**Kick-off: 10-litre spraying quadcopter**

Our dealers sell sprayers to growers with terraces, wet plots and small orchards where a tractor can't go. They want an electric quadcopter that one grower can carry, fill and fly, and that a dealer can repair.

We build 500 a year. Direct cost must stay under €2,500, or the dealer's margin is gone.

What it must do:
- Carry 10 litres (10 kg) and spray it in no more than 5 minutes through 110-degree size 01 flat-fan tips, which dealers stock.
- Hover for at least 8 minutes with a full tank, using 80% of the dealers' battery pack: 44.4 V, 16 Ah, 195 x 152 x 68 mm, 4.2 kg, QS10 plug.
- Weigh no more than 18 kg with the pack and no liquid.
- Pack down without tools to a floor space 850 mm square.
- Stand in stubble 100 mm high without its belly touching.
- Survive a full-tank landing at three times its weight, one side first.
- Refill through an opening of at least 70 mm. Refilling and changing the pack need no tools.
- Live with crop chemicals, its own drift and rain, and be rinsed daily.
- Stop spraying and come home if the radio link is lost.
- Let a dealer replace a damaged arm with hand tools and no soldering.

We are a metalworking shop in the sprayer trade. We have no composite laminating, and the moulds we use for hollow plastic pieces can hold fixed pins but no loose metal inserts. Please plan around both.

# The design

**What four rotors must lift**

The brief allows 18 kg plus 10 kg of liquid. I aim for 15 kg, so 25 kg at take-off, or 61 N a rotor. I size for 63 N.

Propeller diameter decides the flight time. A 785 mm disc has 0.484 m², so at 63 N the air goes through it at √(63 / (2 × 1.225 × 0.484)) = 7.3 m/s. With 65% rotor efficiency that takes 63 × 7.3 / 0.65 = 710 W at the shaft. With 85% for motor and controller, four rotors draw 3.3 kW. The pack holds 710 Wh, and 80% of it lasts about 10 minutes. At the full 28 kg it is still 9. A 650 mm propeller needs 785/650 times the power and drops that to 7.4 minutes, so it loses. I buy 785 mm folding blades in balanced pairs.

At an estimated 2,900 rpm in hover, 710 W is 2.3 N m. I choose a direct-drive outrunner rated at 2.5 N m and 5 N m peak. A reducer would allow a smaller motor, but adds gears and lubricant in the spray. At 110 rpm/V the motor gives 9.55/110 = 0.087 N m/A, so 2.5 N m takes 29 A and the peak 58 A. The controller trips at 60 A. At 4,200 rpm thrust rises to 63 × (4200/2900)² = 132 N, about twice the weight in total. That is my load case for the arms. The motor shaft runs in two 12 x 24 x 6 mm bearings; the lower one takes the thrust on a shoulder, and a wave washer preloads the pair.

Each blade weighs 62 g. With its centre of mass near 185 mm, it pulls 0.062 × 0.185 × 440² = 2.2 kN at 4,200 rpm. An 8 mm steel bush, held in the hub below and a plate above, takes that in double shear.

**An arm that folds but doesn't nod**

The rotors stand 690 mm from the centre and 976 mm from their neighbours, which leaves about 190 mm between propeller discs. Even with the blades folded, rigid arms would measure 976 + 96 = 1,072 mm over the motors. The arms must fold, and I put the joint at 326 mm.

A plain hinge pin loses. Just 0.1 mm of play in its 8 mm long eye would let the rotor nod by 0.1 × 364 / 8 = 4.6 mm. So two turned 7075 sockets meet face to face, and a threaded sleeve, M45 x 1.5, pulls a cone on the outer one until the faces are tight. The 4 mm pin only guides the swing. Full thrust puts 132 × 0.364 = 48 N m on the joint, or about 1.2 kN of pull across 41 mm. Unscrewed, the sleeve slides 40 mm back and stays on the arm, which then swings 128 degrees to a stop.

Carbon tube is the obvious choice for the arms. In the same size it would save about 0.4 kg over all four, but we can't laminate it, and bought tube works against the cost aim. I use 35 x 1.5 mm 6061-T6. At the outer root clamp the bending is 132 × 0.568 = 75 N m, and 75,000 / 1,268 mm³ gives 59 MPa, against about 275 at yield and 97 in fatigue.

Two milled clamps hold each arm between 2 mm 7075 plates. The plates lie 52 mm apart and work as the flanges of a box.

**Keeping spray out of the power electronics**

Speed controllers in the centre would send three motor leads through every fold. In the pods, only two supply leads and a signal lead cross it, and the propeller's wash cools the housing. Each pod has a tray and lid with a foam gasket, a sealed lead window and a membrane vent. Everything below the tray drains.

The leads lie coiled in the tubes with enough slack for the fold, and rubber bungs grip them at both ends. Their plugs pass through the joint, so they are fitted before the leads are drawn in, and a whole arm unplugs from the power board. Rated current is 4 × 29 A plus 2 A for pump and electronics, 118 A; the peak is 242 A. The QS10 connector is good for 180 and 300 A.

**Ten litres between the legs**

The tank hangs between four legs, with the battery on its deck. The filler sits out in front, clear of the frame, and the pack slides out at the back. Straps, hook-and-loop tape and two rubber stops hold the pack.

Blow moulding would give a cheaper tank, but 500 a year doesn't repay its tool under this cost aim. Rotational moulding in HDPE with a 3 mm wall does. Since the mould holds no inserts, its pins form blind bosses and self-tapping M4 inserts go in afterwards. The wall is pierced only at filler and outlet.

Clamps on the legs carry the tank, and the battery plate's ears tie the legs across at that height. In the one-sided landing, two legs share 28 × 9.81 × 3 = 824 N. Each leans 21.5 degrees, so its foot stands 120 mm outside the clamp: 412 × 0.12 = 49 N m. An 18 x 1.5 mm tube has 296 mm³, which gives 167 MPa against about 275 at yield.

Eight size 01 tips, two under each pod, pass 8 × 0.39 × √(2.2/3) = 2.7 L/min at 2.2 bar. I buy a 5 L/min, 3.5 bar diaphragm pump. Even if its curve is a straight line, it gives about 2.4 L/min. Hoses run under the arms between push-in fittings.

**Tools for 500 machines**

Anything needed four times is made 2,000 times a year. That pays for die casting the pod's housing, cap and lid, with 1.5 degrees of outside draft and the holes drilled later. It also pays for moulded nylon skid tees. Single pieces get cheap tools: the canopy is vacuum-formed ASA, and the plates are laser cut. The tank's caps are moulded plain and their threads turned, which saves an unscrewing mould. Joints and hubs are turned or milled.

Assembly starts on the lower plate with saddles, leg sockets and boards. Legs and tank follow, then the finished arms drop into their saddles, are capped and plugged in. Upper plate and canopy close the frame; propellers and pack come last. A dealer replaces an arm by undoing the same screws, the hose and its ties.

**Check against the brief**

- Payload, 10 litres: not shown yet. The tank encloses about 11 litres, but up to 0.8 of that can stay as air under the deck, which is higher than the way to the filler. That leaves 10.2, and a moulding 1% small each way loses another 0.3. Before release the tank needs a deeper belly or a way out for that air; to be measured with water.
- Spraying time: 3.7 minutes at 2.7 L/min, 4.2 on the straight-line pump curve; to be tested with water.
- Hover: about 10 minutes calculated; to be tested.
- Mass: 15 kg estimated; to be weighed. It may come out one or two kilograms heavier. At 18 kg, a full-tank hover would take 2.55 N m, just over the motors' rating. Above about 17.4 kg the machine must therefore lose mass or get stronger motors before release.
- Carrying by one grower: not shown. The model has no handle; where to grip the folded machine has to be worked out, then tried.
- Packed size: met, 704 mm over the motors and about 735 mm if a blade's broad edge lies outward. Nothing latches a folded arm, so four hook-and-loop straps, 25 x 600 mm like the battery's, come loose with the machine; the model leaves them out. Each goes round the folded tube beside its pod and the root tube of the next arm, 171 mm away, and pulls the arm against its stop. The loop takes 2 × 171 + 35π = 452 mm.
- Stubble: met, with 124 mm under the pump.
- Landing: to be tested. The leg holds by calculation; skids, tees, sockets, clamps and plates need a drop test.
- Filler: met, 78 mm. Refilling and changing the pack need no tools: met, with a cap, a plug and two straps worked by hand.
- Chemicals and rinsing: not met yet, and still to be tested. The centre frame has only its canopy, and is the weak place. Before release its power board, flight controller, receiver and power module need a sealed, vented plastic box, from which a dealer can still unplug an arm; the box's room, heat and mass have to be worked out. The satellite receiver above them would stand in the same spray, so I buy one sealed to IP67, with its lead moulded in.
- Lost link: the bought flight controller stops the pump and flies home; to be tested. The rotors keep turning until it lands, and without the link the transmitter can't stop them. I therefore buy a flight controller that stops them itself once the machine has settled on the ground, and whenever it tips over; both stops are to be tested too.
- Arm replacement: met; the leads unplug at the power board, and only screws, hose and ties hold the rest.
- Cost: not costed, so the €2,500 limit stays open until all pieces and the assembly work are priced and added up, before release. Aluminium tube, the moulded tank and castings only for repeated pieces serve it.

Three more points are unsolved. The battery plug is the only isolator and there is no main fuse. A short could start a fire, so before release the plus lead needs a fuse at the battery socket that carries the 242 A peak, and each arm's plus lead a smaller one at the power board that carries its 60 A. Each must blow before the lead behind it burns, break the short-circuit current of a full pack at 12 × 4.2 = 50.4 V, and come out without soldering. Their types, their room on the crowded board and the way of the stiff battery leads have to be worked out together with the sealed box. The compass sits under the canopy near heavy currents, so its error must be measured in hover. The grip of a hand-tightened sleeve also needs a load test, with the rotors' vibration on it. The model doesn't have the changes required before release yet: it still lacks the fuses, the sealed box and the tank's deeper belly or way out for the air.

design.py (build123d, millimetres) builds the pieces and their assembly, and ends with product, the parts list, where each made piece names the folder of its shop programs. Its other words: bodies: what moves as one, the first standing still; joins: how the copies of a body hold; joints: a tree, each at 0 in the pose drawn; stops: copies that meet at the end of a range; cables: drawn only; order: each copy with the way it comes from, and how far; show: about six seconds of the product at work; yearly: how many are made in a year; spec: the ratings, loads, sizes and flows of such a product; drives: what moves each axis; tools: tool points with their payload; balances: it walks, flies, swims or balances. Part 1 of 4:

FILE: design.py
import functools
import math

from build123d import *


UP, DOWN = (Align.CENTER, Align.CENTER, Align.MIN), (Align.CENTER, Align.CENTER, Align.MAX)
FLIP, ALONG_X = Rot(180, 0, 0), Rot(0, 90, 0)
PITCH = {2.5: 0.45, 3: 0.5, 4: 0.7, 5: 0.8, 6: 1, 8: 1}  # ISO metric, M8 fine
CLEAR = {2.5: 2.9, 3: 3.4, 4: 4.5, 5: 5.5}
BOARD_HOLE = {2.5: 2.7, 3: 3.2}
BOTH = (1, -1)

# ---------------------------------------------------------------- skeleton
ARM_Z = 468
ARM_ANGLES = (315, 225, 135, 45)  # front right, front left, rear left, rear right
ARM_NAMES = ("front right", "front left", "rear left", "rear right")
HANDS = (-1, 1, -1, 1)  # 1 turns anticlockwise from above
ROTOR_ANGLES = (90, 87, 88, 91)  # each propeller against its arm
FOLD_R, ROTOR_R = 326, 690
SKID_X, SKID_Z, LEG_Y, LEG_LEAN = 268, 14, 100, 21.5
PLATE_Z, PLATE_T = 438, 2
FLOOR_Z = PLATE_Z + PLATE_T


def polar(r, angle, across=0):
    a = math.radians(angle)
    return (r * math.cos(a) - across * math.sin(a), r * math.sin(a) + across * math.cos(a))


def leg_x(z):
    return SKID_X - (z - SKID_Z) * math.tan(math.radians(LEG_LEAN))


def facing(side):
    """Turns +x outward on that side."""
    return Rot(0, 0, 90 - 90 * side)


def leg_place(side, y, z):
    """A point on a leg's axis at the height z: local z runs up the leg, local x outward."""
    return Pos(side * leg_x(z), y, z) * facing(side) * Rot(0, -LEG_LEAN, 0)


def rounded_outline(points, radius):
    with BuildSketch() as sketch:
        with BuildLine():
            Polyline(*points, close=True)
        make_face()
        fillet(sketch.vertices(), radius)
    return sketch.sketch


def cornered(corners):
    """An outline through (x, y, radius) corners."""
    with BuildSketch() as sketch:
        Polygon(*((x, y) for x, y, _ in corners), align=None)
        for x, y, radius in corners:
            if radius:
                fillet(sketch.vertices().sort_by_distance((x, y))[0], radius)
    return sketch.sketch


def turned(profile):
    """A solid of revolution about z, from (radius, height) points."""
    with BuildPart() as part:
        with BuildSketch(Plane.XZ):
            with BuildLine():
                Polyline(*profile, close=True)
            make_face()
        revolve(axis=Axis.Z)
    return part.part


def ring(bore, outside, height, start=0):
    return turned([(bore / 2, start), (outside / 2, start), (outside / 2, start + height), (bore / 2, start + height)])


def bore(d, depth):
    """A plain hole down from each of the current locations."""
    Cylinder(d / 2, depth, align=DOWN, mode=Mode.SUBTRACT)


def tapped(d, depth):
    """A blind thread down from each of the current locations, drilled two pitches deeper."""
    bore(d, depth)
    bore(d - PITCH[d], depth + 2 * PITCH[d])


def boss(d, height, draft):
    """A drafted boss up from each of the current locations, d across at its tip."""
    Cone(d / 2 + height * math.tan(math.radians(draft)), d / 2, height, align=UP)


# ---------------------------------------------------------------- centre frame: under the canopy
TUBE_D, TUBE_WALL = 35, 1.5
CLAMP_RS, CLAMP_T, CLAMP_W, CLAMP_SCREW, CLAMP_GAP = (84, 118), 8, 56, 23.5, 0.3
CLAMP_FOOT, CLAMP_TOP = ARM_Z - FLOOR_Z, 24
CLAMP_LUG, CLAMP_SOLE, CLAMP_WAIST, CLAMP_CROWN, ROOF_SCREW = 11, 8, 18, 12, 7
DOWEL_D, DOWEL_LS = 3, (14, 8)  # each saddle is dowelled to the plate, and the inner dowel clocks the tube too
ROOF_Z, ROOF_T = ARM_Z + CLAMP_TOP, PLATE_T
PLATE_PLAN = [(0, 154), (69, 149), (124, 94), (116, 62)]  # a quarter
ROOF_PLAN, ROOF_WINDOW = [(70, 108), (104, 74)], (84, 96)
CLAMP_HOLES = [polar(r, a, s * CLAMP_SCREW) for a in ARM_ANGLES for r in CLAMP_RS for s in BOTH]
ROOF_HOLES = [polar(r, a, s * ROOF_SCREW) for a in ARM_ANGLES for r in CLAMP_RS for s in BOTH]
DOWEL_HOLES = [polar(r, a) for a in ARM_ANGLES for r in CLAMP_RS]
SOCKET_TAP_X = -14
SOCKET_BOLT_X = polar(CLAMP_RS[1], ARM_ANGLES[3], CLAMP_SCREW)[0] - leg_x(PLATE_Z)  # shares a root clamp's screw
SOCKET_HOLES = [(s * (leg_x(PLATE_Z) + SOCKET_TAP_X), t * LEG_Y) for s in BOTH for t in BOTH]
BRACKET_Y, BRACKET_XS, BRACKET_W, BRACKET_T, BRACKET_FOOT_X, BRACKET_ABOVE = 36, (99, 107), 10, 3, 94, 5
BRACKET_HOLES = [(s * x, t * BRACKET_Y) for s in BOTH for t in BOTH for x in BRACKET_XS]
BOARD_HOLES = [(s * 34, t * 16) for s in BOTH for t in BOTH]
INLET_AT, INLET_BODY, INLET_SCREW = (0, 128), (44, 19), 27  # QS10 panel socket for the pack
INLET_HOLES = [(INLET_AT[0] + s * INLET_SCREW, INLET_AT[1]) for s in BOTH]
GROMMET_AT, GROMMET_HOLE, GROMMET_BORE = (0, 96), 20, 15  # the pump's and the flow meter's plugs pass through it


def four_quarters(quarter):
    right = [(x, -y) for x, y in quarter] + quarter[::-1]
    return right + [(-x, y) for x, y in right[::-1] if x]


def make_lower_plate():
    with BuildPart() as part:
        extrude(rounded_outline(four_quarters(PLATE_PLAN), 14), amount=PLATE_T, dir=(0, 0, 1))
        with Locations(*CLAMP_HOLES, *SOCKET_HOLES):
            Hole(CLEAR[4] / 2)
        with Locations(*BRACKET_HOLES, *BOARD_HOLES, *INLET_HOLES):
            Hole(CLEAR[3] / 2)
        with Locations(*DOWEL_HOLES):
            Hole(DOWEL_D / 2 + 0.01)
        with Locations(GROMMET_AT):
            Hole(GROMMET_HOLE / 2)
        with BuildSketch():
            with Locations(INLET_AT):
                RectangleRounded(INLET_BODY[0] + 0.6, INLET_BODY[1] + 0.6, 2)
        extrude(amount=PLATE_T, mode=Mode.SUBTRACT)
    return part.part


def make_upper_plate():
    with BuildPart() as part:
        extrude(rounded_outline(four_quarters(ROOF_PLAN), 8), amount=ROOF_T, dir=(0, 0, 1))
        with BuildSketch():
            RectangleRounded(*ROOF_WINDOW, 20)
        extrude(amount=ROOF_T, mode=Mode.SUBTRACT)
        with Locations(*ROOF_HOLES):
            Hole(CLEAR[4] / 2)
    return part.part


def both_sides(corners):
    return corners + [(-x, y, radius) for x, y, radius in corners[::-1]]


SADDLE_SIDE = both_sides([(CLAMP_W / 2, -CLAMP_FOOT, 1), (CLAMP_W / 2, CLAMP_SOLE - CLAMP_FOOT, 1), (CLAMP_WAIST, CLAMP_SOLE - CLAMP_FOOT, 3.5), (CLAMP_WAIST, -CLAMP_LUG, 3.5), (CLAMP_W / 2, -CLAMP_LUG, 1), (CLAMP_W / 2, -CLAMP_GAP, 1)])
ROOT_CAP_SIDE = both_sides([(CLAMP_W / 2, CLAMP_GAP, 1), (CLAMP_W / 2, CLAMP_LUG, 1), (CLAMP_WAIST, CLAMP_LUG, 3.5), (CLAMP_CROWN, CLAMP_TOP, 2)])


def clamp_section(corners):
    with BuildSketch() as sketch:
        add(cornered(corners))
        Circle(TUBE_D / 2, mode=Mode.SUBTRACT)
    return sketch.sketch


def make_root_saddle():
    with BuildPart() as part:
        with BuildSketch(Plane.YZ):
            add(clamp_section(SADDLE_SIDE))
        extrude(amount=CLAMP_T / 2, both=True)
        with Locations(*((0, s * CLAMP_SCREW) for s in BOTH)):
            bore(4, CLAMP_FOOT)
        bore(DOWEL_D - 0.02, CLAMP_FOOT)
    return part.part


def make_root_cap():
    with BuildPart() as part:
        with BuildSketch(Plane.YZ):
            add(clamp_section(ROOT_CAP_SIDE))
        extrude(amount=CLAMP_T / 2, both=True)
        for d, across in ((CLEAR[4], CLAMP_SCREW), (4, ROOF_SCREW)):
            with Locations(*((0, s * across, CLAMP_TOP) for s in BOTH)):
                bore(d, CLAMP_TOP)
    return part.part


# ---------------------------------------------------------------- canopy: heights from its foot
CANOPY_Z = 442
CANOPY_WALL = 1.9
CANOPY_SHOULDER, CANOPY_DECK, CANOPY_CROWN = 63, 68, 82
CANOPY_FLANK = 119  # half the width at the foot, between the arms
CANOPY_LEAN = 6  # how far the skirt leans in up to the shoulder
# A quarter of the plan at the foot, from the middle of the front to the middle of the flank
CANOPY_PLAN = [(0, 149), (34, 148), (62, 145), (73, 143), (81, 135), (99, 117), (119, 99), (128, 91), (126, 79), (CANOPY_FLANK, 62), (CANOPY_FLANK, 46), (CANOPY_FLANK, 23), (CANOPY_FLANK, 0)]
# The foot of the raised panel, point for point with the plan: it is wider at the back
PANEL_FRONT = [(0, 128), (24, 127), (44, 125), (53, 123), (60, 115), (68, 97), (74, 80), (76, 71), (78, 61), (80, 48), (81, 34), (82, 17), (82, 0)]
PANEL_BACK = [(0, 128), (30, 127), (54, 124), (63, 122), (69, 114), (76, 98), (80, 82), (81, 73), (82, 62), (82, 48), (82, 34), (82, 17), (82, 0)]
PANEL_BANK = 14  # width of the slope up to the panel
CREASE_DEPTH, CREASE_X = 4, 55  # a crease on each side parts the panel from the blister beside it
LUG_R, LUG_H, LUG_Y, LUG_LEAN = 9, 16, -144, 22  # a finger lug at the foot of the front
NOTCH_W = 39
CANOPY_SCREW_H, CANOPY_WASHER_T = 10, 1
CANOPY_TILT = math.degrees(math.atan(CANOPY_LEAN / CANOPY_SHOULDER))


def all_round(front, back):
    right = [(x, -y) for x, y in front] + back[-2::-1]
    return [Vector(x, y) for x, y in right + [(-x, y) for x, y in right[-2:0:-1]]]


def blend(a, b, c, d, t):
    """A point of the uniform cubic B-spline over four control points."""
    return (a * (1 - t) ** 3 + b * (3 * t**3 - 6 * t * t + 4) + c * (-3 * t**3 + 3 * t * t + 3 * t + 1) + d * t**3) / 6


@functools.cache
def canopy_body(wall, below):
    """The canopy as a solid, wall under its skin, with its skirt run on so far below the foot."""
    plan, panel = all_round(CANOPY_PLAN, CANOPY_PLAN), all_round(PANEL_FRONT, PANEL_BACK)
    shrunk = lambda ring, x, y, z=0: [Vector(p.X * x, p.Y * y, z) for p in ring]
    skirt = lambda z: shrunk(plan, *(1 - CANOPY_LEAN * z / CANOPY_SHOULDER / half for half in (CANOPY_FLANK, CANOPY_PLAN[0][1])), z)
    deck = lambda ring: [Vector(p.X, p.Y, CANOPY_DECK - 3 * (p.Y / 130) ** 2 - 3 * (p.X / 110) ** 2) for p in ring]
    crown = lambda ring: [Vector(p.X, p.Y, CANOPY_CROWN - 16 * (p.Y / 125) ** 2 - 3 * (p.X / 65) ** 2) for p in ring]
    crease = lambda ring: [p - Vector(0, 0, CREASE_DEPTH * min(abs(p.X) / CREASE_X, 1) ** 2) for p in crown(ring)]
    top = shrunk(panel, 1 - PANEL_BANK / PANEL_BACK[-1][0], 0.96)
    edge = shrunk(skirt(CANOPY_SHOULDER), 0.94, 0.96)
    net = [skirt(z) for z in (-below - 20, -below, 20 - below, CANOPY_SHOULDER - 22, CANOPY_SHOULDER - 9, CANOPY_SHOULDER)]
    net += [deck(edge), deck([p + (q - p) * 0.3 for p, q in zip(panel, edge)]), deck(panel), crown(top), crease(shrunk(top, 0.87, 0.95))]
    net += [crown(shrunk(top, x, y)) for x, y in ((0.76, 0.89), (0.58, 0.66), (0.33, 0.36), (0.03, 0.03), (-0.27, -0.3))]
    net = [[(r[k - 1] + r[k] * 4 + r[(k + 1) % len(r)]) / 6 for k in range(len(r))] for r in net]
    rings = []
    for k, t in [(k, t) for k in range(len(net) - 3) for t in (0, 0.25, 0.5, 0.75)] + [(len(net) - 4, 1)]:
        here, ahead = ([blend(*four, s) for four in zip(*net[k:k + 4])] for s in (t, t + 0.01))
        outward = [(here[(i + 1) % len(here)] - here[i - 1]).cross(ahead[i] - here[i]).normalized() for i in range(len(here))]
        rings.append([p - n * wall for p, n in zip(here, outward)])
    rings[0], rings[-1] = (shrunk(r, 1, 1, r[0].Z) for r in (rings[0], rings[-1]))
    lug = lambda z: LUG_R - wall / math.cos(math.radians(LUG_LEAN)) - z * math.tan(math.radians(LUG_LEAN))
    with BuildPart() as part:
        add(Solid.make_loft([Wire([Edge.make_spline(r, periodic=True, parameters=list(range(len(r) + 1)))]) for r in rings]))
        with Locations((0, LUG_Y, rings[0][0].Z)):
            Cone(lug(rings[0][0].Z), lug(LUG_H), LUG_H - rings[0][0].Z, align=UP)
    return part.part


def flank(side, y, depth=0):
    """Where a canopy screw bears, depth under the skin; z points out of the flank."""
    x = CANOPY_FLANK - CANOPY_LEAN * CANOPY_SCREW_H / CANOPY_SHOULDER
    return facing(side) * Pos(x, y, CANOPY_SCREW_H) * Rot(0, 90 - CANOPY_TILT, 0) * Pos(0, 0, -depth)


CANOPY_SCREWS = [flank(s, t * BRACKET_Y) for s in BOTH for t in BOTH]


def make_canopy():
    with BuildPart() as part:
        add(canopy_body(0, 0))
        add(canopy_body(CANOPY_WALL, 12), mode=Mode.SUBTRACT)
        for angle in ARM_ANGLES:
            with BuildSketch(Plane.YZ.rotated((0, 0, angle)).offset(CLAMP_RS[1])):
                with Locations((0, ARM_Z - CANOPY_Z - 20)):
                    SlotCenterToCenter(40, NOTCH_W, rotation=90)
            extrude(amount=50, mode=Mode.SUBTRACT)
        with Locations(*CANOPY_SCREWS):
            Cylinder(CLEAR[3] / 2, 10, mode=Mode.SUBTRACT)
    return part.part


BRACKET_SEAT = Pos(0, 0, CANOPY_Z - FLOOR_Z) * flank(1, 0, CANOPY_WALL)
BRACKET_LEG = BRACKET_SEAT.position.Z / math.cos(math.radians(CANOPY_TILT))  # from the outer corner up to the screw
BRACKET_CORNER_X = BRACKET_SEAT.position.X + BRACKET_LEG * math.sin(math.radians(CANOPY_TILT))


def make_canopy_bracket():
    tip = BRACKET_SEAT * Pos(-BRACKET_ABOVE, 0, 0)
    outer, inner = tip.position, (tip * Pos(0, 0, -BRACKET_T)).position
    knee = inner.X + (inner.Z - BRACKET_T) * math.tan(math.radians(CANOPY_TILT))
    with BuildPart() as part:
        with BuildSketch(Plane.XZ) as side:
            Polygon((BRACKET_FOOT_X, 0), (BRACKET_CORNER_X, 0), (outer.X, outer.Z), (inner.X, inner.Z), (knee, BRACKET_T), (BRACKET_FOOT_X, BRACKET_T), align=None)
            fillet(side.vertices().sort_by_distance((BRACKET_CORNER_X, 0))[0], 2 * BRACKET_T)
            fillet(side.vertices().sort_by_distance((knee, BRACKET_T))[0], BRACKET_T)
        extrude(amount=BRACKET_W / 2, both=True)
        with Locations(*((x, 0, BRACKET_T) for x in BRACKET_XS), BRACKET_SEAT):
            bore(3, BRACKET_T)
    return part.part


# ---------------------------------------------------------------- arms: x runs outward
TUBE_START = 79
FOLD_FLOOR, FOLD_BORE, TUBE_SEAT_D = 11, 20, 35.1  # the arm's plugs pass through the bore
INNER_TUBE_L = FOLD_R - FOLD_FLOOR - TUBE_START
POD_TUBE_END = 5  # past the rotor's axis
OUTER_TUBE_L = ROTOR_R + POD_TUBE_END - FOLD_R - FOLD_FLOOR
# The sleeve screws on the fork, and its lip draws the tongue's cone after it until the two faces are tight
FOLD_THREAD_D, FOLD_PITCH, FOLD_THREAD, FOLD_LAND_D, TONGUE_CONE = 45, 1.5, (-17.5, -10.5), 43, 20  # M45 x 1.5
FORK_D, FORK_STEP, FORK_RIVET_X = 42, -34, -27.5
FORK_L, FORK_RIM, FORK_RIM_D = 54, -21, 44.8  # a thin collar carries the socket on along the tube
FORK_GROOVE, FORK_GROOVE_D, FORK_RING = (-20, FOLD_THREAD[0]), 42.5, 1.5  # a greased O-ring, squeezed 13%, keeps the sleeve from working loose
TONGUE_L, FOLD_COLLAR_D, TONGUE_RIVET_X = 76, 37.4, 69.5
PIN_Y, PIN_D, PIN_L, KNUCKLE_R, TONGUE_W, KNUCKLE_PLAY = 17, 4, 16, 4, 8, 0.1
PIN_SEAT_D, PIN_PILOT_D, PIN_EYE_D, PIN_SPOT_D, PIN_SPOT_Z = 4.02, 3.8, 4.1, 5, 9  # bonded in the fork and free in the tongue, so that the faces take the sleeve's pull
FORK_POCKET, TONGUE_POCKET, POCKET_Y, POCKET_R = 4.8, 8.5, 11.4, 1.6
BARB_D, BARB_DEPTH = 21.2, 2.5  # a recess for the lead bush's barbs
FOLD_RANGE, FOLD_STOP_L = 128, 14
SLEEVE_D, SLEEVE_FROM, SLEEVE_TO, SLEEVE_BAND = 48, -20.5, 26, 10
SLEEVE_MOUTH_D, SLEEVE_BORE, SLEEVE_LIP_D, SLEEVE_THREAD, SLEEVE_RELIEF = 45.1, 43.4, 37.6, (FOLD_THREAD[0], FOLD_THREAD[1] + FOLD_PITCH), 2.5
FLUTES, FLUTE_R, FLUTE_DEPTH = 18, 5, 0.7
RIVET_D, RIVET_HEAD_D, RIVET_HOLE = 3.2, 6.7, 3.3
FORK_RIVET_L, TONGUE_RIVET_L = 11, 8  # ISO 15973, for grips of 5 and 2.7
SLEEVE_TRAVEL = TONGUE_RIVET_X - RIVET_HEAD_D / 2 - SLEEVE_TO
PEG_D = 5  # the nozzle mount's peg clocks the pod on its tube
TUBE_RIVET_XS = (FORK_RIVET_X + FOLD_R - TUBE_START, TONGUE_RIVET_X - FOLD_FLOOR)
TUBE_DOWEL_X, TUBE_PEG_X = CLAMP_RS[0] - TUBE_START, OUTER_TUBE_L - POD_TUBE_END
EDGE = 0.5  # lead-in chamfers
LAND_R = FOLD_LAND_D / 2
FOLD_STOP = Pos(0, PIN_Y) * Rot(0, 0, FOLD_RANGE) * Pos(0, LAND_R - PIN_Y)  # where the tongue's land lies when folded: x runs along it, y into the fork


def on_cone(d):
    """The point of that diameter on the 45 degree cone of tongue and sleeve."""
    return (d / 2, TONGUE_CONE + LAND_R - d / 2)


def collar_end(way, length):
    return [(FOLD_COLLAR_D / 2 - 0.3, way * length), (FOLD_COLLAR_D / 2, way * (length - 0.3))]


FORK_BODY = [*collar_end(-1, FORK_L), (FOLD_COLLAR_D / 2, FORK_STEP), (FORK_D / 2 - EDGE, FORK_STEP), (FORK_D / 2, FORK_STEP + EDGE), (FORK_D / 2, FORK_RIM - (FORK_RIM_D - FORK_D) / 2), (FORK_RIM_D / 2, FORK_RIM), (FORK_RIM_D / 2, FORK_GROOVE[0])]
FORK_NOSE = [(FOLD_THREAD_D / 2, FOLD_THREAD[0]), (FOLD_THREAD_D / 2, FOLD_THREAD[1] - 1), (LAND_R, FOLD_THREAD[1]), (LAND_R, KNUCKLE_R)]
FORK_OUTSIDE = FORK_BODY + [(FORK_GROOVE_D / 2, x) for x in FORK_GROOVE] + FORK_NOSE
TONGUE_OUTSIDE = [*collar_end(1, TONGUE_L), on_cone(FOLD_COLLAR_D), on_cone(FOLD_LAND_D), (LAND_R, -KNUCKLE_R)]
SLEEVE_OUTSIDE = [(SLEEVE_D / 2 - EDGE, SLEEVE_FROM), (SLEEVE_D / 2, SLEEVE_FROM + EDGE), (SLEEVE_D / 2, SLEEVE_TO - 1.5), (SLEEVE_D / 2 - 1.5, SLEEVE_TO)]
SLEEVE_INSIDE = [(SLEEVE_MOUTH_D / 2 + 0.4, SLEEVE_FROM), (SLEEVE_MOUTH_D / 2, SLEEVE_FROM + 1), (SLEEVE_MOUTH_D / 2, SLEEVE_THREAD[0]), *((FOLD_THREAD_D / 2, z) for z in SLEEVE_THREAD), (SLEEVE_MOUTH_D / 2, SLEEVE_THREAD[1]),
                 (SLEEVE_MOUTH_D / 2, SLEEVE_THREAD[1] + SLEEVE_RELIEF), (SLEEVE_BORE / 2, SLEEVE_THREAD[1] + SLEEVE_RELIEF), on_cone(SLEEVE_BORE), on_cone(SLEEVE_LIP_D), (SLEEVE_LIP_D / 2, SLEEVE_TO)]


def tube(d, wall, length, holes):
    """A tube along x from 0. holes: (x, diameter, 1 through the top wall, -1 the bottom wall, 0 both)."""
    with BuildPart() as part:
        with BuildSketch(Plane.YZ):
            Circle(d / 2)
            Circle(d / 2 - wall, mode=Mode.SUBTRACT)
        extrude(amount=length)
        for x, hole, side in holes:
            with Locations((x, 0, side * d / 2)):
                Cylinder(hole / 2, d, mode=Mode.SUBTRACT)
    return part.part


INNER_TUBE_HOLES = [(TUBE_DOWEL_X, DOWEL_D + 0.1, -1), (TUBE_RIVET_XS[0], RIVET_HOLE, 1)]
OUTER_TUBE_HOLES = [(TUBE_RIVET_XS[1], RIVET_HOLE, 1), (TUBE_PEG_X, PEG_D + 0.1, -1)]


def make_inner_tube():
    return tube(TUBE_D, TUBE_WALL, INNER_TUBE_L, INNER_TUBE_HOLES)


def make_outer_tube():
    return tube(TUBE_D, TUBE_WALL, OUTER_TUBE_L, OUTER_TUBE_HOLES)


def socket_inside(way, length):
    """The bore of a fold socket that lies on that side of the split, from its mouth."""
    return [(TUBE_SEAT_D / 2 + 0.3, way * length), (TUBE_SEAT_D / 2, way * (length - 0.3)), (TUBE_SEAT_D / 2, way * FOLD_FLOOR), (FOLD_BORE / 2 + 1, way * FOLD_FLOOR),
            (FOLD_BORE / 2, way * (FOLD_FLOOR - 0.6)), (FOLD_BORE / 2, -way * KNUCKLE_R)]


def fold_socket(way, outside, length, knuckles, pockets, depth, rivet_x):
    """knuckles and pockets: (from, to) along the pin."""
    with BuildPart() as blank:
        add(turned(outside + socket_inside(way, length)[::-1]), rotation=(0, 90, 0))
    with BuildPart() as part:
        with Locations((way * length / 2, 0, 0)):
            Box(length, SLEEVE_D, SLEEVE_D)
        for low, high in knuckles:
            with Locations((0, PIN_Y, low)):
                Cylinder(KNUCKLE_R, high - low, align=UP)
        add(blank.part, mode=Mode.INTERSECT)
        with BuildSketch(Plane.YZ):
            with Locations(*((POCKET_Y + 10, (low + high) / 2) for low, high in pockets)):
                RectangleRounded(20, pockets[0][1] - pockets[0][0], POCKET_R)
        extrude(amount=way * depth, mode=Mode.SUBTRACT)
        with Locations(Rot(0, -90 * way, 0)):
            bore(BARB_D, BARB_DEPTH)
        with Locations((rivet_x, 0, SLEEVE_D / 2)):
            bore(RIVET_HOLE, SLEEVE_D / 2)
    return part.part


MIDDLE = [(-TONGUE_W / 2, TONGUE_W / 2)]
SLOT = [(-TONGUE_W / 2 - KNUCKLE_PLAY, TONGUE_W / 2 + KNUCKLE_PLAY)]
EARS = [(-SLEEVE_D / 2, SLOT[0][0]), (SLOT[0][1], SLEEVE_D / 2)]
CHEEKS = [(-SLEEVE_D / 2, MIDDLE[0][0]), (MIDDLE[0][1], SLEEVE_D / 2)]


def make_fold_fork():
    with BuildPart() as part:
        add(fold_socket(-1, FORK_OUTSIDE, FORK_L, EARS, SLOT, FORK_POCKET, FORK_RIVET_X))
        with Locations(FOLD_STOP):
            Box(FOLD_STOP_L, FOLD_STOP_L, TONGUE_W + 2 * KNUCKLE_PLAY, align=(Align.MIN, Align.MAX, Align.CENTER), mode=Mode.SUBTRACT)
        with Locations((0, PIN_Y, LAND_R)):
            bore(PIN_SPOT_D, LAND_R - PIN_SPOT_Z)
            bore(PIN_SEAT_D, LAND_R + PIN_L / 2)
            bore(PIN_PILOT_D, LAND_R + PIN_L / 2 + EDGE)
        with Locations(Pos(0, PIN_Y, -PIN_L / 2 - EDGE) * FLIP):
            Cone(PIN_PILOT_D / 2, 0, 0.3 * PIN_PILOT_D, align=UP, mode=Mode.SUBTRACT)  # the drill's point
    return part.part


def make_fold_tongue():
    with BuildPart() as part:
        add(fold_socket(1, TONGUE_OUTSIDE, TONGUE_L, MIDDLE, CHEEKS, TONGUE_POCKET, TONGUE_RIVET_X))
        with Locations((0, PIN_Y)):
            Hole(PIN_EYE_D / 2)
    return part.part


def make_lock_sleeve():
    """Along z."""
    with BuildPart() as part:
        add(turned(SLEEVE_OUTSIDE + SLEEVE_INSIDE[::-1]))
        with Locations((0, 0, SLEEVE_TO)):
            with PolarLocations(SLEEVE_D / 2 - FLUTE_DEPTH + FLUTE_R, FLUTES):
                bore(2 * FLUTE_R, SLEEVE_TO - SLEEVE_FROM - SLEEVE_BAND)
    return part.part


# ---------------------------------------------------------------- pods: origin where the rotor's axis meets the tube's
POD_WALL, POD_DRAFT, POD_INNER_DRAFT = 2.2, 1.5, 3
POD_W, POD_FROM, POD_TO = 48, -38, 40
BOX_W, BOX_FROM, BOX_TO, BOX_CORNER = 55, -77, -33, 5
POD_GAP, TRAY_Z, TRAY_FLOOR, LID_Z, LID_TOP, LID_BEVEL, LID_T = 0.3, 19.5, 2, 30, 37, 3.5, 2.5
SADDLE_T, END_WALL = 5, 4
POD_POCKETS = [(POD_FROM + SADDLE_T, -SADDLE_T / 2), (SADDLE_T / 2, POD_TO - END_WALL)]
POD_SCREWS, POD_BOSS_D = [(x, s * 21) for x in (-35, 0) for s in BOTH], 6.4
CAP_KNEE, CAP_DEPTH, CAP_KEEL_W, CAP_SEAT, CAP_PAD, CAP_PAD_SIZE = 5, 21, 20, 12, 24, (32, 14)
LID_SCREWS, LID_SEAT, LID_THREAD = [(-65, s * 16) for s in BOTH], 33.5, 7.5
UNDER_SCREWS = [(32, s * 14) for s in BOTH]
# Tray and lid make a sealed box for the speed controller; the screws through them are set in sealant, and all below the tray drains
LID_GAP, LID_GASKET_T, LID_LIP, LID_LIP_T, LID_PLAY = 1, 1.5, 2.5, 1.5, 0.15  # the bosses meet when the gasket is squeezed by a third, and the lip locates the lid
BREATHER_AT, BREATHER_HOLE, BREATHER_SIZE = (-55, 0), 5, (8, 14, 2.5)
ESC_FROM, ESC_TO, ESC_W, ESC_T, ESC_RISE = -60, 28, 40, 1.6, 2
TRAY_TOP = TRAY_Z + TRAY_FLOOR
ESC_Z = TRAY_TOP + ESC_RISE
ESC_SCREWS, ESC_THREAD, ESC_BOSS_DROP = [(-1.5, s * 16) for s in BOTH], 7.2, 6
ESC_POSTS, ESC_POST_D = [(x, s * y) for x, y in ((-54, 6.25), (-21, 15.5)) for s in BOTH], 3.5  # the lid presses the board on its thermal pad
WINDOW_X, WINDOW_SIZE, SEAL_LAND, SEAL_T = 8, (8.8, 28), 2, 3  # the leads' plugs pass through the window, and the board squeezes its seal by a third
CAN_X, CAN_WELL_W, CAN_WELL_Z, CAN_WELL_WALL = 20.8, 12.2, 10, 1.8  # a shut well for the three capacitors that hang under the board
PHASE_PADS, PHASE_HOLE, PHASE_BORE, PHASE_PANEL, PHASE_LIP_D = [(-36, y) for y in (-12.5, 0, 12.5)], 6, 4, 1.5, 9
BULLET_D, BULLET_SLEEVE_D, BULLET_SOCKET_D, BULLET_H, BULLET_HOLE = 3.5, 4.4, 5, 7.5, 3.2  # the motor plugs into the board as the lid goes on
FEED_PADS, SIGNAL_PAD, LAMP_PAD = [(WINDOW_X, -s * 5.8) for s in BOTH], (WINDOW_X, 0), (WINDOW_X, -11.5)
DRAINS, DRAIN_D = [(-25, 0), (28, 0)], 2.5
FLANK_VENTS, FLANK_VENT_D = [Pos(x, s * POD_W / 2, 4.5) * Rot(-90 * s, 0, 0) for x in (20, 31) for s in BOTH], 4
THERMAL_FROM, THERMAL_TO, THERMAL_T, THERMAL_FREE = -58, -22, 0.8, 1
PHASE_RELIEF = 8  # a gap in the pedestal under the sockets' solder
MOTOR_SCREWS = [polar(20, a) for a in (45, 135, 225, 315)]
PILOT_D, PILOT_H = 23.8, 1.5
LENS_SIZE, LENS_DEPTH, LENS_WALL, LENS_CORNER, LENS_BEVEL, LENS_DRAFT = (24, 44), 19, 1.8, 6, 3, 3
LAMP_SIZE, LAMP_T, LAMP_SCREWS, LAMP_NOTCH = (18, 38), 1.6, [(-4, s * 14.5) for s in BOTH], (10, 8)
LAMP_FEED, LEAD_PITCH = (-4, 0), 2
WELL_D, WELL_FLOOR, LENS_FLUTE_Y = 6, 2, 6
LENS = Pos(POD_TO - TRAY_Z * math.tan(math.radians(POD_DRAFT)), 0, 0) * Rot(0, 90 + POD_DRAFT, 0)
MOUNT_SCREWS = [(s * 11.5, 0) for s in BOTH]


def tray_corners(inset):
    box, body = BOX_W / 2 - inset, POD_W / 2 - inset
    side = [(BOX_FROM + inset, box), (BOX_TO - inset / 2, box), (BOX_TO + 7 - inset / 2, body), (POD_TO - inset, body)]
    return [(x, -y) for x, y in side] + side[::-1]


def tray_plan(inset, corner):
    return rounded_outline(tray_corners(inset), corner)


def oblong(x0, x1, width):
    return [(x0, -width / 2), (x1, -width / 2), (x1, width / 2), (x0, width / 2)]


THERMAL_PLAN = oblong(THERMAL_FROM, THERMAL_TO, ESC_W - 2)


def downward(z):
    return Plane((0, 0, z), x_dir=(1, 0, 0), z_dir=(0, 0, -1))


def narrowed(z):
    """How far the pod's sides have drawn in at the height z."""
    return (TRAY_Z - z) * math.tan(math.radians(POD_DRAFT))


@functools.cache
def pod_housing_casting():
    with BuildPart() as part:
        with BuildSketch(Plane.XY.offset(TRAY_Z)):
            add(tray_plan(0, BOX_CORNER))
        extrude(amount=LID_Z - TRAY_Z, taper=POD_DRAFT)
        with BuildSketch(downward(LID_Z)):
            add(tray_plan(POD_WALL, BOX_CORNER - 2))
        extrude(amount=LID_Z - TRAY_TOP, taper=POD_INNER_DRAFT, mode=Mode.SUBTRACT)
        with BuildSketch(downward(TRAY_Z)):
            with Locations(((POD_FROM + POD_TO) / 2, 0)):
                RectangleRounded(POD_TO - POD_FROM, POD_W, BOX_CORNER)
        extrude(amount=TRAY_Z - POD_GAP, taper=POD_DRAFT)
        for start, end in POD_POCKETS:
            with BuildSketch(Plane.XY.offset(POD_GAP)):
                with Locations(((start + end) / 2, 0)):
                    RectangleRounded(end - start, POD_W - 2 * POD_WALL, 3)
            extrude(amount=TRAY_Z - POD_GAP, taper=POD_INNER_DRAFT - 1, mode=Mode.SUBTRACT)
        with Locations(*(Pos(x, y, TRAY_Z) * FLIP for x, y in POD_SCREWS)):
            boss(POD_BOSS_D, TRAY_Z - POD_GAP, POD_DRAFT)
        with Locations(*(Pos(x, y, TRAY_Z) * FLIP for x, y in ESC_SCREWS)):
            boss(5.5, ESC_BOSS_DROP, POD_INNER_DRAFT)
        with Locations(*((x, y, TRAY_TOP) for x, y in ESC_SCREWS)):
            boss(5.5, ESC_RISE, POD_INNER_DRAFT)
        with Locations(*((x, y, TRAY_TOP) for x, y in LID_SCREWS + UNDER_SCREWS)):
            boss(6.2, LID_Z - TRAY_TOP, POD_DRAFT)
        with BuildSketch(Plane.XY.offset(TRAY_TOP)):  # the pedestal that takes the bridge's heat
            add(rounded_outline(THERMAL_PLAN, 2))
            with Locations(PHASE_PADS[1]):
                Rectangle(PHASE_RELIEF, ESC_W, mode=Mode.SUBTRACT)
        extrude(amount=ESC_RISE - THERMAL_T, taper=POD_INNER_DRAFT)
        with Locations(Pos(SADDLE_T, 0, 0) * ALONG_X):
            bore(TUBE_D, SADDLE_T - POD_FROM + 2)
        with BuildSketch(downward(TRAY_Z)):
            with Locations((CAN_X, 0)):
                Rectangle(CAN_WELL_W + 2 * CAN_WELL_WALL, POD_W - 2)
        extrude(amount=TRAY_Z - CAN_WELL_Z + CAN_WELL_WALL, taper=POD_INNER_DRAFT - 1)
        for x, size, depth in ((CAN_X, (CAN_WELL_W, POD_W - 2 * POD_WALL - 1.2), TRAY_TOP - CAN_WELL_Z), (WINDOW_X, WINDOW_SIZE, TRAY_FLOOR)):
            with BuildSketch(downward(TRAY_TOP)):
                with Locations((x, 0)):
                    RectangleRounded(*size, 1.5)
            extrude(amount=depth, taper=POD_INNER_DRAFT, mode=Mode.SUBTRACT)
        with BuildSketch(Plane.YZ.offset(POD_TO)):  # the lamp lead's way
            Trapezoid(LAMP_NOTCH[0] + 2, LAMP_NOTCH[1], 83, align=(Align.CENTER, Align.MIN))
        extrude(amount=-2 * SADDLE_T, mode=Mode.SUBTRACT)
    return part.part


def make_pod_housing():
    with BuildPart() as part:
        add(pod_housing_casting())
        with Locations(*(Pos(x, y, POD_GAP) * FLIP for x, y in POD_SCREWS)):
            tapped(3, 10)
        with Locations(*((x, y, LID_Z) for x, y in LID_SCREWS)):
            tapped(3, LID_THREAD)
        with Locations(*((x, y, LID_Z) for x, y in UNDER_SCREWS)):
            bore(CLEAR[3], LID_Z - TRAY_Z)
        with Locations(*((x, y, ESC_Z) for x, y in ESC_SCREWS)):
            tapped(2.5, ESC_THREAD)
        with Locations(*(LENS * Pos(x, y) for x, y in LAMP_SCREWS)):
            bore(2.5, END_WALL + 1)
        with Locations(*FLANK_VENTS):
            bore(FLANK_VENT_D, POD_WALL + 1)
    return part.part


def cap_section(inset):
    """The cap's bevelled belly, seen along the tube."""
    knee, keel = Vector(POD_W / 2 - narrowed(-CAP_KNEE), -CAP_KNEE), Vector(CAP_KEEL_W / 2, -CAP_DEPTH)
    slope = (knee - keel).normalized()
    low = keel + Vector(-slope.Y, slope.X) * inset
    low += slope * ((inset - CAP_DEPTH - low.Y) / slope.Y)
    high = low + slope * 40
    return rounded_outline([(-high.X, high.Y), (-low.X, low.Y), (low.X, low.Y), (high.X, high.Y)], 2)


@functools.cache
def pod_cap_body():
    drawn = narrowed(-POD_GAP)
    with BuildPart() as part:
        with BuildSketch(downward(-POD_GAP)):
            with Locations(((POD_FROM + POD_TO) / 2, 0)):
                RectangleRounded(POD_TO - POD_FROM - 2 * drawn, POD_W - 2 * drawn, BOX_CORNER - drawn)
        extrude(amount=CAP_DEPTH + 1, taper=POD_DRAFT)
        with BuildSketch(Plane.YZ):
            add(cap_section(0))
        extrude(amount=POD_TO, both=True, mode=Mode.INTERSECT)
    return part.part


@functools.cache
def pod_cap_casting():
    with BuildPart() as room:
        for start, end in POD_POCKETS:
            with BuildSketch(downward(-POD_GAP)):
                with Locations(((start + end) / 2, 0)):
                    RectangleRounded(end - start, POD_W - 2 * POD_WALL - 1, 3)
            extrude(amount=CAP_DEPTH, taper=POD_INNER_DRAFT - 1)
        with BuildSketch(Plane.YZ):
            add(cap_section(POD_WALL))
        extrude(amount=POD_TO, both=True, mode=Mode.INTERSECT)
        with Locations(*((x, y, -CAP_DEPTH) for x, y in POD_SCREWS)):  # inside, the bosses are drafted for the core
            Cone(POD_BOSS_D / 2 + 1, POD_BOSS_D / 2 + 0.4, CAP_DEPTH, align=UP, mode=Mode.SUBTRACT)
    with BuildPart() as part:
        add(pod_cap_body())
        add(room.part, mode=Mode.SUBTRACT)
        with Locations(*(Pos(x, y, -POD_GAP) * FLIP for x, y in POD_SCREWS)):
            boss(POD_BOSS_D, CAP_SEAT - POD_GAP, POD_DRAFT)
        with BuildSketch(downward(-CAP_DEPTH)):
            SlotOverall(*CAP_PAD_SIZE)
        extrude(amount=CAP_PAD - CAP_DEPTH, taper=5)
        with Locations(Pos(SADDLE_T, 0, 0) * ALONG_X):
            bore(TUBE_D, SADDLE_T - POD_FROM + 2)
    return part.part


def make_pod_cap():
    with BuildPart() as part:
        add(pod_cap_casting())
        with Locations(*POD_SCREWS):
            bore(CLEAR[3], CAP_SEAT)
        with Locations(*MOUNT_SCREWS):
            bore(3, CAP_PAD)
        bore(PEG_D + 0.1, CAP_PAD)
        with Locations(*DRAINS):
            bore(DRAIN_D, CAP_DEPTH)
    return part.part


@functools.cache
def pod_lid_casting():
    rim = LID_Z + LID_GAP
    with BuildPart() as part:
        with BuildSketch(Plane.XY.offset(rim)):
            add(tray_plan(-narrowed(rim), BOX_CORNER))
        extrude(amount=LID_TOP - LID_BEVEL - rim, taper=POD_DRAFT)
        extrude(part.faces().sort_by(Axis.Z)[-1], amount=LID_BEVEL, taper=45)
        with BuildSketch(downward(rim)):
            add(tray_plan(POD_WALL + LID_PLAY / 2, BOX_CORNER - 2))
        extrude(amount=LID_LIP, taper=POD_INNER_DRAFT)
        with BuildSketch(Plane.XY.offset(rim - LID_LIP)):
            add(tray_plan(POD_WALL + LID_PLAY + LID_LIP_T, BOX_CORNER - 3))
        extrude(amount=LID_TOP - LID_T - rim + LID_LIP, taper=POD_INNER_DRAFT + 1, mode=Mode.SUBTRACT)
        with Locations(*(Pos(x, y, LID_TOP - LID_T) * FLIP for x, y in LID_SCREWS + UNDER_SCREWS)):
            boss(9, LID_TOP - LID_T - LID_Z, POD_INNER_DRAFT)
        with Locations(*(Pos(x, y, LID_TOP - LID_T) * FLIP for x, y in ESC_POSTS)):
            boss(ESC_POST_D, LID_TOP - LID_T - ESC_Z - ESC_T, POD_INNER_DRAFT)
        with Locations(*((x, y, LID_TOP - LID_T) for x, y in PHASE_PADS)):
            Cone(PHASE_LIP_D / 2 + 1.5, PHASE_LIP_D / 2 + 1, LID_T - PHASE_PANEL, align=UP, mode=Mode.SUBTRACT)
        with Locations(*((x, y, LID_SEAT) for x, y in LID_SCREWS)):
            Cone(3.1, 3.4, LID_TOP - LID_SEAT, align=UP, mode=Mode.SUBTRACT)
        add(turned([(PILOT_D / 2 - 2.4, LID_TOP), (PILOT_D / 2, LID_TOP), (PILOT_D / 2 - 0.2, LID_TOP + PILOT_H), (PILOT_D / 2 - 2.2, LID_TOP + PILOT_H)]))  # centres the motor
    return part.part


def make_pod_lid():
    with BuildPart() as part:
        add(pod_lid_casting())
        for d, holes in ((CLEAR[3], LID_SCREWS), (3, UNDER_SCREWS), (CLEAR[4], MOTOR_SCREWS), (PHASE_HOLE, PHASE_PADS), (BREATHER_HOLE, [BREATHER_AT])):
            with Locations(*((x, y, LID_TOP) for x, y in holes)):
                bore(d, LID_TOP - LID_Z)
    return part.part


LID_GASKET_EDGES = [(-narrowed(LID_Z), BOX_CORNER), (POD_WALL, BOX_CORNER - 2)]  # inset and corner, outside and inside


def make_lid_gasket():
    with BuildPart() as part:
        with BuildSketch():
            add(tray_plan(*LID_GASKET_EDGES[0]))
            add(tray_plan(*LID_GASKET_EDGES[1]), mode=Mode.SUBTRACT)
        extrude(amount=LID_GASKET_T)
    return part.part


def make_breather():
    """Its membrane lets the sealed box breathe and no water in; its head seats on z = 0."""
    r = BREATHER_HOLE / 2
    with BuildPart() as part:
        with BuildSketch():
            RectangleRounded(*BREATHER_SIZE[:2], 2)
        extrude(amount=BREATHER_SIZE[2], taper=10)
        add(turned([(1, 0), (r + 0.1, 0), (r + 0.1, -LID_T), (r + 0.6, -LID_T), (r - 0.4, -LID_T - 2), (1, -LID_T - 2)]))
    return part.part


def lens_body(wall):
    """The lens as a solid, wall under its skin; its upper corners are cut back for the screws."""
    knee = LENS_DEPTH - LENS_BEVEL - wall * math.tan(math.radians(22.5))
    with BuildPart() as part:
        with BuildSketch():
            RectangleRounded(LENS_SIZE[0] - 2 * wall, LENS_SIZE[1] - 2 * wall, LENS_CORNER - wall)
        extrude(amount=knee, taper=LENS_DRAFT)
        extrude(part.faces().sort_by(Axis.Z)[-1], amount=LENS_DEPTH - wall - knee, taper=45)
        for x, y in LAMP_SCREWS:
            with BuildSketch(downward(LENS_DEPTH)):
                with Locations((x - 5, y + math.copysign(5, y))):
                    RectangleRounded(WELL_D + 10 + 2 * wall, WELL_D + 10 + 2 * wall, WELL_D / 2 + wall)
            extrude(amount=LENS_DEPTH - LAMP_T - (0 if wall else WELL_FLOOR), taper=1, mode=Mode.SUBTRACT)
    return part.part


def make_lamp_lens():
    with BuildPart() as part:
        add(lens_body(0))
        add(lens_body(LENS_WALL), mode=Mode.SUBTRACT)
        with Locations(*((x, y, LAMP_T + WELL_FLOOR) for x, y in LAMP_SCREWS)):
            bore(CLEAR[2.5], WELL_FLOOR)
        with Locations(*(Pos(0, s * LENS_FLUTE_Y, LENS_DEPTH + 2) * ALONG_X for s in BOTH)):
            Cylinder(2.6, LENS_SIZE[0], mode=Mode.SUBTRACT)
    return part.part


def bare_board(outline, thickness, holes, d):
    with BuildPart() as part:
        extrude(outline, amount=thickness, dir=(0, 0, 1))
        with Locations(*holes):
            Hole(d / 2)
    return part.part


ESC_PLAN, LAMP_PLAN, BOARD_CORNER = oblong(ESC_FROM, ESC_TO, ESC_W), oblong(-LAMP_SIZE[0] / 2, LAMP_SIZE[0] / 2, LAMP_SIZE[1]), 3


def make_speed_controller():
    with BuildPart() as part:
        add(bare_board(rounded_outline(ESC_PLAN, BOARD_CORNER), ESC_T, ESC_SCREWS, BOARD_HOLE[2.5]))
        with Locations(*PHASE_PADS):
            Hole(BULLET_HOLE / 2)
    return part.part


def make_phase_socket():
    """It stands on z = 0, and its tail ends inside the board."""
    r, tail = BULLET_D / 2 - 0.01, BULLET_HOLE / 2 - 0.1
    return turned([(0, 0.2 - ESC_T), (tail, 0.2 - ESC_T), (tail, 0), (BULLET_SOCKET_D / 2, 0), (BULLET_SOCKET_D / 2, BULLET_H), (r + 0.6, BULLET_H), (r, BULLET_H - 0.6), (r, EDGE), (0, EDGE)])


def make_lamp_board():
    return bare_board(rounded_outline(LAMP_PLAN, BOARD_CORNER), LAMP_T, LAMP_SCREWS, BOARD_HOLE[2.5])


def make_thermal_pad():
    with BuildPart() as part:
        extrude(rounded_outline(THERMAL_PLAN, 2), amount=THERMAL_FREE)
    return part.part


ARM_LEAD, SIGNAL_LEAD, LAMP_LEAD, LEAD_GRIP = 4.4, 2.5, 2, 0.4  # 12 AWG; three and two 26 AWG cores in a jacket
BUNG_D, BUNG_T, BUNG_X, BUNG_ROOT_X, BUNG_SLIT = TUBE_D - 2 * TUBE_WALL + 1, 4, -22, TUBE_START + 22, 0.5
PAIR_Y, SIGNAL_RISE = 3.1, 6
BUNG_HOLES = [(0, s * PAIR_Y, ARM_LEAD - LEAD_GRIP) for s in BOTH] + [(-SIGNAL_RISE, 0, SIGNAL_LEAD - LEAD_GRIP)]
BUNG_SLITS = [(Vector(x, y), Vector(x, y).normalized() * BUNG_D / 2) for x, y, _ in BUNG_HOLES]
SEAL_PLAN = oblong(*(s * (WINDOW_SIZE[0] / 2 + SEAL_LAND) for s in (-1, 1)), WINDOW_SIZE[1] + 2 * SEAL_LAND)
SEAL_HOLES = [(0, y, d - LEAD_GRIP) for (_, y), d in zip([*FEED_PADS, SIGNAL_PAD, LAMP_PAD], (ARM_LEAD, ARM_LEAD, SIGNAL_LEAD, LAMP_LEAD))]


def make_lead_bung():
    """Shuts each end of an arm and grips the leads, so that folding doesn't pull on their solder. It goes over them by its slits, which the tube presses shut."""
    with BuildPart() as part:
        with BuildSketch():
            Circle(BUNG_D / 2)
            for (x, y, d), (start, end) in zip(BUNG_HOLES, BUNG_SLITS):
                with Locations((x, y)):
                    Circle(d / 2, mode=Mode.SUBTRACT)
                SlotCenterPoint((start + end) / 2, end, BUNG_SLIT, mode=Mode.SUBTRACT)
        extrude(amount=BUNG_T)
    return part.part


def make_lead_seal():
    """Threaded on the leads before they are soldered to the board."""
    with BuildPart() as part:
        with BuildSketch():
            add(rounded_outline(SEAL_PLAN, 2))
            for x, y, d in SEAL_HOLES:
                with Locations((x, y)):
                    Circle(d / 2, mode=Mode.SUBTRACT)
        extrude(amount=SEAL_T)
    return part.part


# ---------------------------------------------------------------- motors: 8515 outrunner, 36 slots, 42 magnets, 110 rpm/V; heights over the tube's axis
MOTOR_D, BELL_TOP, BELL_RIM, RING_FOOT = 96, 75, 65, 47
RIM_GROOVE, RIM_GROOVE_D = (68.5, 70), 95
RING_WALL, MAGNET_T, MAGNETS, SLOTS = 2, 3, 42, 36
STATOR_D, STATOR_BORE, STATOR_Z, STATOR_H, COIL_ENDS = 85, 50, 48, 15, 4.5
SHAFT_D, BEARING_D, BEARING_W, BEARING_ZS, BEARING_LAND_D = 12, 24, 6, (43, 62), 21.5  # 6901
BASE_D, BASE_HUB_D, BASE_SLEEVE_D, BASE_POCKET_Z = 54, 30, 45, 46
BASE_TOP, SHIM_T, SHIM_D = BEARING_ZS[1] + BEARING_W, 1, 15.5
BELL_BOSS_Z, BELL_BOSS_D, BELL_T, BELL_LIP, BELL_INSIDE_D, BELL_RIBS, BELL_RIB_W = BASE_TOP + SHIM_T, 38, 2, 1.8, 89, 6, 3
SPIGOT_D, SPIGOT_H, SHAFT_PRESS = 16, 3, 0.04
JOURNAL_D = SHAFT_D + 0.006  # k5
# The end screw clamps both inner rings and their spacer to the bell. The lower outer ring takes the thrust on its shoulder; the upper one slides, and a wave washer preloads the pair
END_WASHER_D, END_WASHER_T, END_THREAD, SHAFT_END = 15, 2, 11, BEARING_ZS[0] + 0.4
WAVE_D, WAVE_BORE, WAVE_T, WAVE_H, WAVE_SHIM_T = 23.6, 19.6, 0.3, 1.4, 0.2
WAVE_SEAT = BEARING_ZS[1] - WAVE_H - WAVE_SHIM_T
SPACER_ZS, SPACER_BORE, SPACER_COLLAR = (BEARING_ZS[0] + BEARING_W, BEARING_ZS[1]), 12.1, 3
HUB_SCREWS = [(s * 10.5, t * 10.5) for s in BOTH for t in BOTH]
BASE_OUTSIDE = [(BASE_HUB_D / 2 - EDGE, BASE_TOP), (BASE_HUB_D / 2, BASE_TOP - EDGE), (BASE_HUB_D / 2, STATOR_Z + STATOR_H), (STATOR_BORE / 2 - EDGE, STATOR_Z + STATOR_H), (STATOR_BORE / 2 - 0.02, STATOR_Z + STATOR_H - EDGE),
                (STATOR_BORE / 2 - 0.02, STATOR_Z), (BASE_D / 2, STATOR_Z), (BASE_D / 2, LID_TOP + EDGE), (BASE_D / 2 - EDGE, LID_TOP)]
SEAT_R, SLIDE_R = BEARING_D / 2 - 0.005, BEARING_D / 2 + 0.005  # M7 and H7

BASE_INSIDE = [(SLIDE_R + EDGE, BASE_TOP), (SLIDE_R, BASE_TOP - EDGE), (SLIDE_R, WAVE_SEAT), (BEARING_LAND_D / 2, WAVE_SEAT), (BEARING_LAND_D / 2, SPACER_ZS[0]),
               (SEAT_R, SPACER_ZS[0]), (SEAT_R, LID_TOP + EDGE), (SEAT_R + EDGE, LID_TOP)]
SPACER_OUTSIDE = [(SHIM_D / 2, SPACER_ZS[1]), (SHIM_D / 2, SPACER_ZS[0] + SPACER_COLLAR + 1), ((BEARING_LAND_D - EDGE) / 2, SPACER_ZS[0] + SPACER_COLLAR + 1), ((BEARING_LAND_D - EDGE) / 2, SPACER_ZS[0] + 2), (SHIM_D / 2, SPACER_ZS[0] + 2), (SHIM_D / 2, SPACER_ZS[0])]
BELL_SPIGOT_R = MOTOR_D / 2 - RING_WALL - 0.02
BELL_OUTSIDE = [(BELL_SPIGOT_R - 0.3, BELL_RIM - BELL_LIP), (BELL_SPIGOT_R, BELL_RIM - BELL_LIP + 0.3), (BELL_SPIGOT_R, BELL_RIM), (MOTOR_D / 2, BELL_RIM), (MOTOR_D / 2, BELL_TOP - 1.5), (MOTOR_D / 2 - 1.5, BELL_TOP)]
BELL_INSIDE = [(BELL_INSIDE_D / 2, BELL_RIM - BELL_LIP), (BELL_INSIDE_D / 2, BELL_BOSS_Z), (SHAFT_D / 2, BELL_BOSS_Z), (SHAFT_D / 2, BELL_TOP - EDGE), (SHAFT_D / 2 + EDGE, BELL_TOP)]
SHAFT_OUTSIDE = [(SHAFT_D / 2 - EDGE, SHAFT_END), (JOURNAL_D / 2, SHAFT_END + EDGE), (JOURNAL_D / 2, BELL_BOSS_Z), ((SHAFT_D + SHAFT_PRESS) / 2, BELL_BOSS_Z + EDGE), ((SHAFT_D + SHAFT_PRESS) / 2, BELL_TOP),
                 (SPIGOT_D / 2 - 0.02, BELL_TOP), (SPIGOT_D / 2 - 0.02, BELL_TOP + SPIGOT_H - EDGE), (SPIGOT_D / 2 - EDGE, BELL_TOP + SPIGOT_H)]
RING_OUTSIDE = [(MOTOR_D / 2, BELL_RIM), (MOTOR_D / 2, RING_FOOT)]
RING_INSIDE = [(MOTOR_D / 2 - RING_WALL + 0.3, BELL_RIM), (MOTOR_D / 2 - RING_WALL, BELL_RIM - 0.3), (MOTOR_D / 2 - RING_WALL, RING_FOOT)]


def make_motor_base():
    with BuildPart() as part:
        add(turned(BASE_OUTSIDE + BASE_INSIDE[::-1]))
        add(ring(BASE_HUB_D, BASE_SLEEVE_D, BASE_TOP - BASE_POCKET_Z, BASE_POCKET_Z), mode=Mode.SUBTRACT)
        with Locations(*((x, y, BASE_POCKET_Z) for x, y in MOTOR_SCREWS)):
            bore(4, BASE_POCKET_Z - LID_TOP)
    return part.part


def bell_pocket():
    """One of the pockets between the ribs, which fan the windings."""
    with BuildSketch() as sketch:
        Circle(BELL_INSIDE_D / 2 - 1)
        Circle(BELL_BOSS_D / 2, mode=Mode.SUBTRACT)
        with Locations((BELL_RIB_W / 2 / math.sin(math.pi / BELL_RIBS), 0)):
            Polygon((0, 0), polar(MOTOR_D, -180 / BELL_RIBS), polar(MOTOR_D, 180 / BELL_RIBS), align=None, mode=Mode.INTERSECT)
        fillet(sketch.vertices(), 5.5)
    return sketch.sketch


def make_motor_bell():
    """With its ring, magnets and shaft on, it is balanced to G6.3 in two planes, by putty in the pockets and under the magnets."""
    with BuildPart() as part:
        add(turned(BELL_OUTSIDE + BELL_INSIDE[::-1]))
        add(ring(RIM_GROOVE_D, MOTOR_D + 1, RIM_GROOVE[1] - RIM_GROOVE[0], RIM_GROOVE[0]), mode=Mode.SUBTRACT)
        with BuildSketch(Plane.XY.offset(BELL_BOSS_Z)):
            with PolarLocations(0, BELL_RIBS):
                add(bell_pocket())
        extrude(amount=BELL_TOP - BELL_T - BELL_BOSS_Z, mode=Mode.SUBTRACT)
        with Locations(*((x, y, BELL_TOP) for x, y in HUB_SCREWS)):
            bore(3, BELL_TOP - BELL_BOSS_Z)
    return part.part


def make_motor_shaft():
    with BuildPart() as part:
        add(turned([(0, SHAFT_END), *SHAFT_OUTSIDE, (0, BELL_TOP + SPIGOT_H)]))
        with Locations(Pos(0, 0, SHAFT_END) * FLIP):
            tapped(5, END_THREAD)
    return part.part


def make_bearing_spacer():
    """Its collar keeps it in the middle of the base until the shaft comes."""
    return turned([(SPACER_BORE / 2, SPACER_ZS[1] - EDGE), (SPACER_BORE / 2 + EDGE, SPACER_ZS[1]), *SPACER_OUTSIDE, (SPACER_BORE / 2, SPACER_ZS[0])])


def make_rotor_ring():
    return turned(RING_OUTSIDE + RING_INSIDE[::-1])


def make_magnet_set():
    outside = MOTOR_D - 2 * RING_WALL - 0.04
    with BuildPart() as part:
        add(ring(outside - 2 * MAGNET_T, outside, STATOR_Z + STATOR_H - RING_FOOT, RING_FOOT))
        with Locations((0, 0, STATOR_Z)):
            with PolarLocations(outside / 2 - MAGNET_T / 2, MAGNETS):
                Box(2 * MAGNET_T, 1, STATOR_H, align=UP, mode=Mode.SUBTRACT)
    return part.part


TOOTH_W, YOKE_D, COIL_D = 2.6, 58, 81


def make_stator_core():
    with BuildPart() as part:
        with BuildSketch(Plane.XY.offset(STATOR_Z)):
            Circle(STATOR_D / 2)
            with PolarLocations(STATOR_D / 2, SLOTS, start_angle=180 / SLOTS):
                Rectangle(5, 2, mode=Mode.SUBTRACT)
            Circle(COIL_D / 2 + 0.5, mode=Mode.SUBTRACT)
            Circle(YOKE_D / 2)
            with PolarLocations((YOKE_D + COIL_D) / 4, SLOTS):
                Rectangle((COIL_D - YOKE_D) / 2 + 2, TOOTH_W)
            Circle(STATOR_BORE / 2, mode=Mode.SUBTRACT)
        extrude(amount=STATOR_H)
    return part.part


def make_stator_winding():
    with BuildPart() as part:
        add(ring(YOKE_D + 1, COIL_D, STATOR_H + 2 * COIL_ENDS, STATOR_Z - COIL_ENDS))
        with Locations((0, 0, STATOR_Z)):
            with PolarLocations((YOKE_D + COIL_D) / 4, SLOTS):
                Box(COIL_D - YOKE_D, TOOTH_W, STATOR_H, align=UP, mode=Mode.SUBTRACT)
            with PolarLocations((YOKE_D + COIL_D) / 4, SLOTS, start_angle=180 / SLOTS):
                Box(COIL_D - YOKE_D, 0.6, STATOR_H + COIL_ENDS, align=UP, mode=Mode.SUBTRACT)
    return part.part


def make_phase_pin():
    """A terminal of the winding: its sleeve seals in the lid's grommet, and its tip goes into the board's socket."""
    tip, sleeve, r = ESC_Z + ESC_T + 2 * EDGE, ESC_Z + ESC_T + BULLET_H + EDGE, BULLET_D / 2
    return turned([(0, tip), (r - 0.8, tip), (r, tip + 1), (r, sleeve), (BULLET_SLEEVE_D / 2, sleeve + 0.8), (BULLET_SLEEVE_D / 2, STATOR_Z - COIL_ENDS), (0, STATOR_Z - COIL_ENDS)])


# ---------------------------------------------------------------- propellers: 785 mm, 9.5 inch pitch
PIVOT_R, HUB_W, HUB_BLOCK, HUB_HOLE = 32, 31, 30, 10
HUB_PAD, HUB_T, YOKE_T, YOKE_SINK, YOKE_CHAMFER = 1, 6, 4, 2, 0.8
ROOT_D, ROOT_T, ROOT_DRAFT = 29, 8, 3
BUSH_D, WASHER_D, WASHER_T = 8, 27, 1
BUSH_FLANGE_D, BUSH_FLANGE_T, BUSH_SEAT, BUSH_THREAD, BUSH_FIT = 11.5, 1.5, 2.5, 12, 0.02  # pressed into the hub and fitted in its plate, it takes the blade's pull in double shear
ROOT_PLAY, ROOT_RING, ROOT_GROOVE = 0.2, (18, 2), (2.5, 1.5)  # an O-ring in the hub's shelf presses the root between its washers
HUB_SHELF, HUB_GAP = HUB_PAD + HUB_T, ROOT_T + 2 * WASHER_T + ROOT_PLAY
HUB_H = HUB_SHELF + HUB_GAP
BLADE_H = HUB_H - WASHER_T - ROOT_T / 2
BLADE_RIBS, BLADE_RIB_H, BLADE_CAMBER = 10, 0.4, 0.025
BLADE_SWING = 98.5  # until the shank meets the hub's block
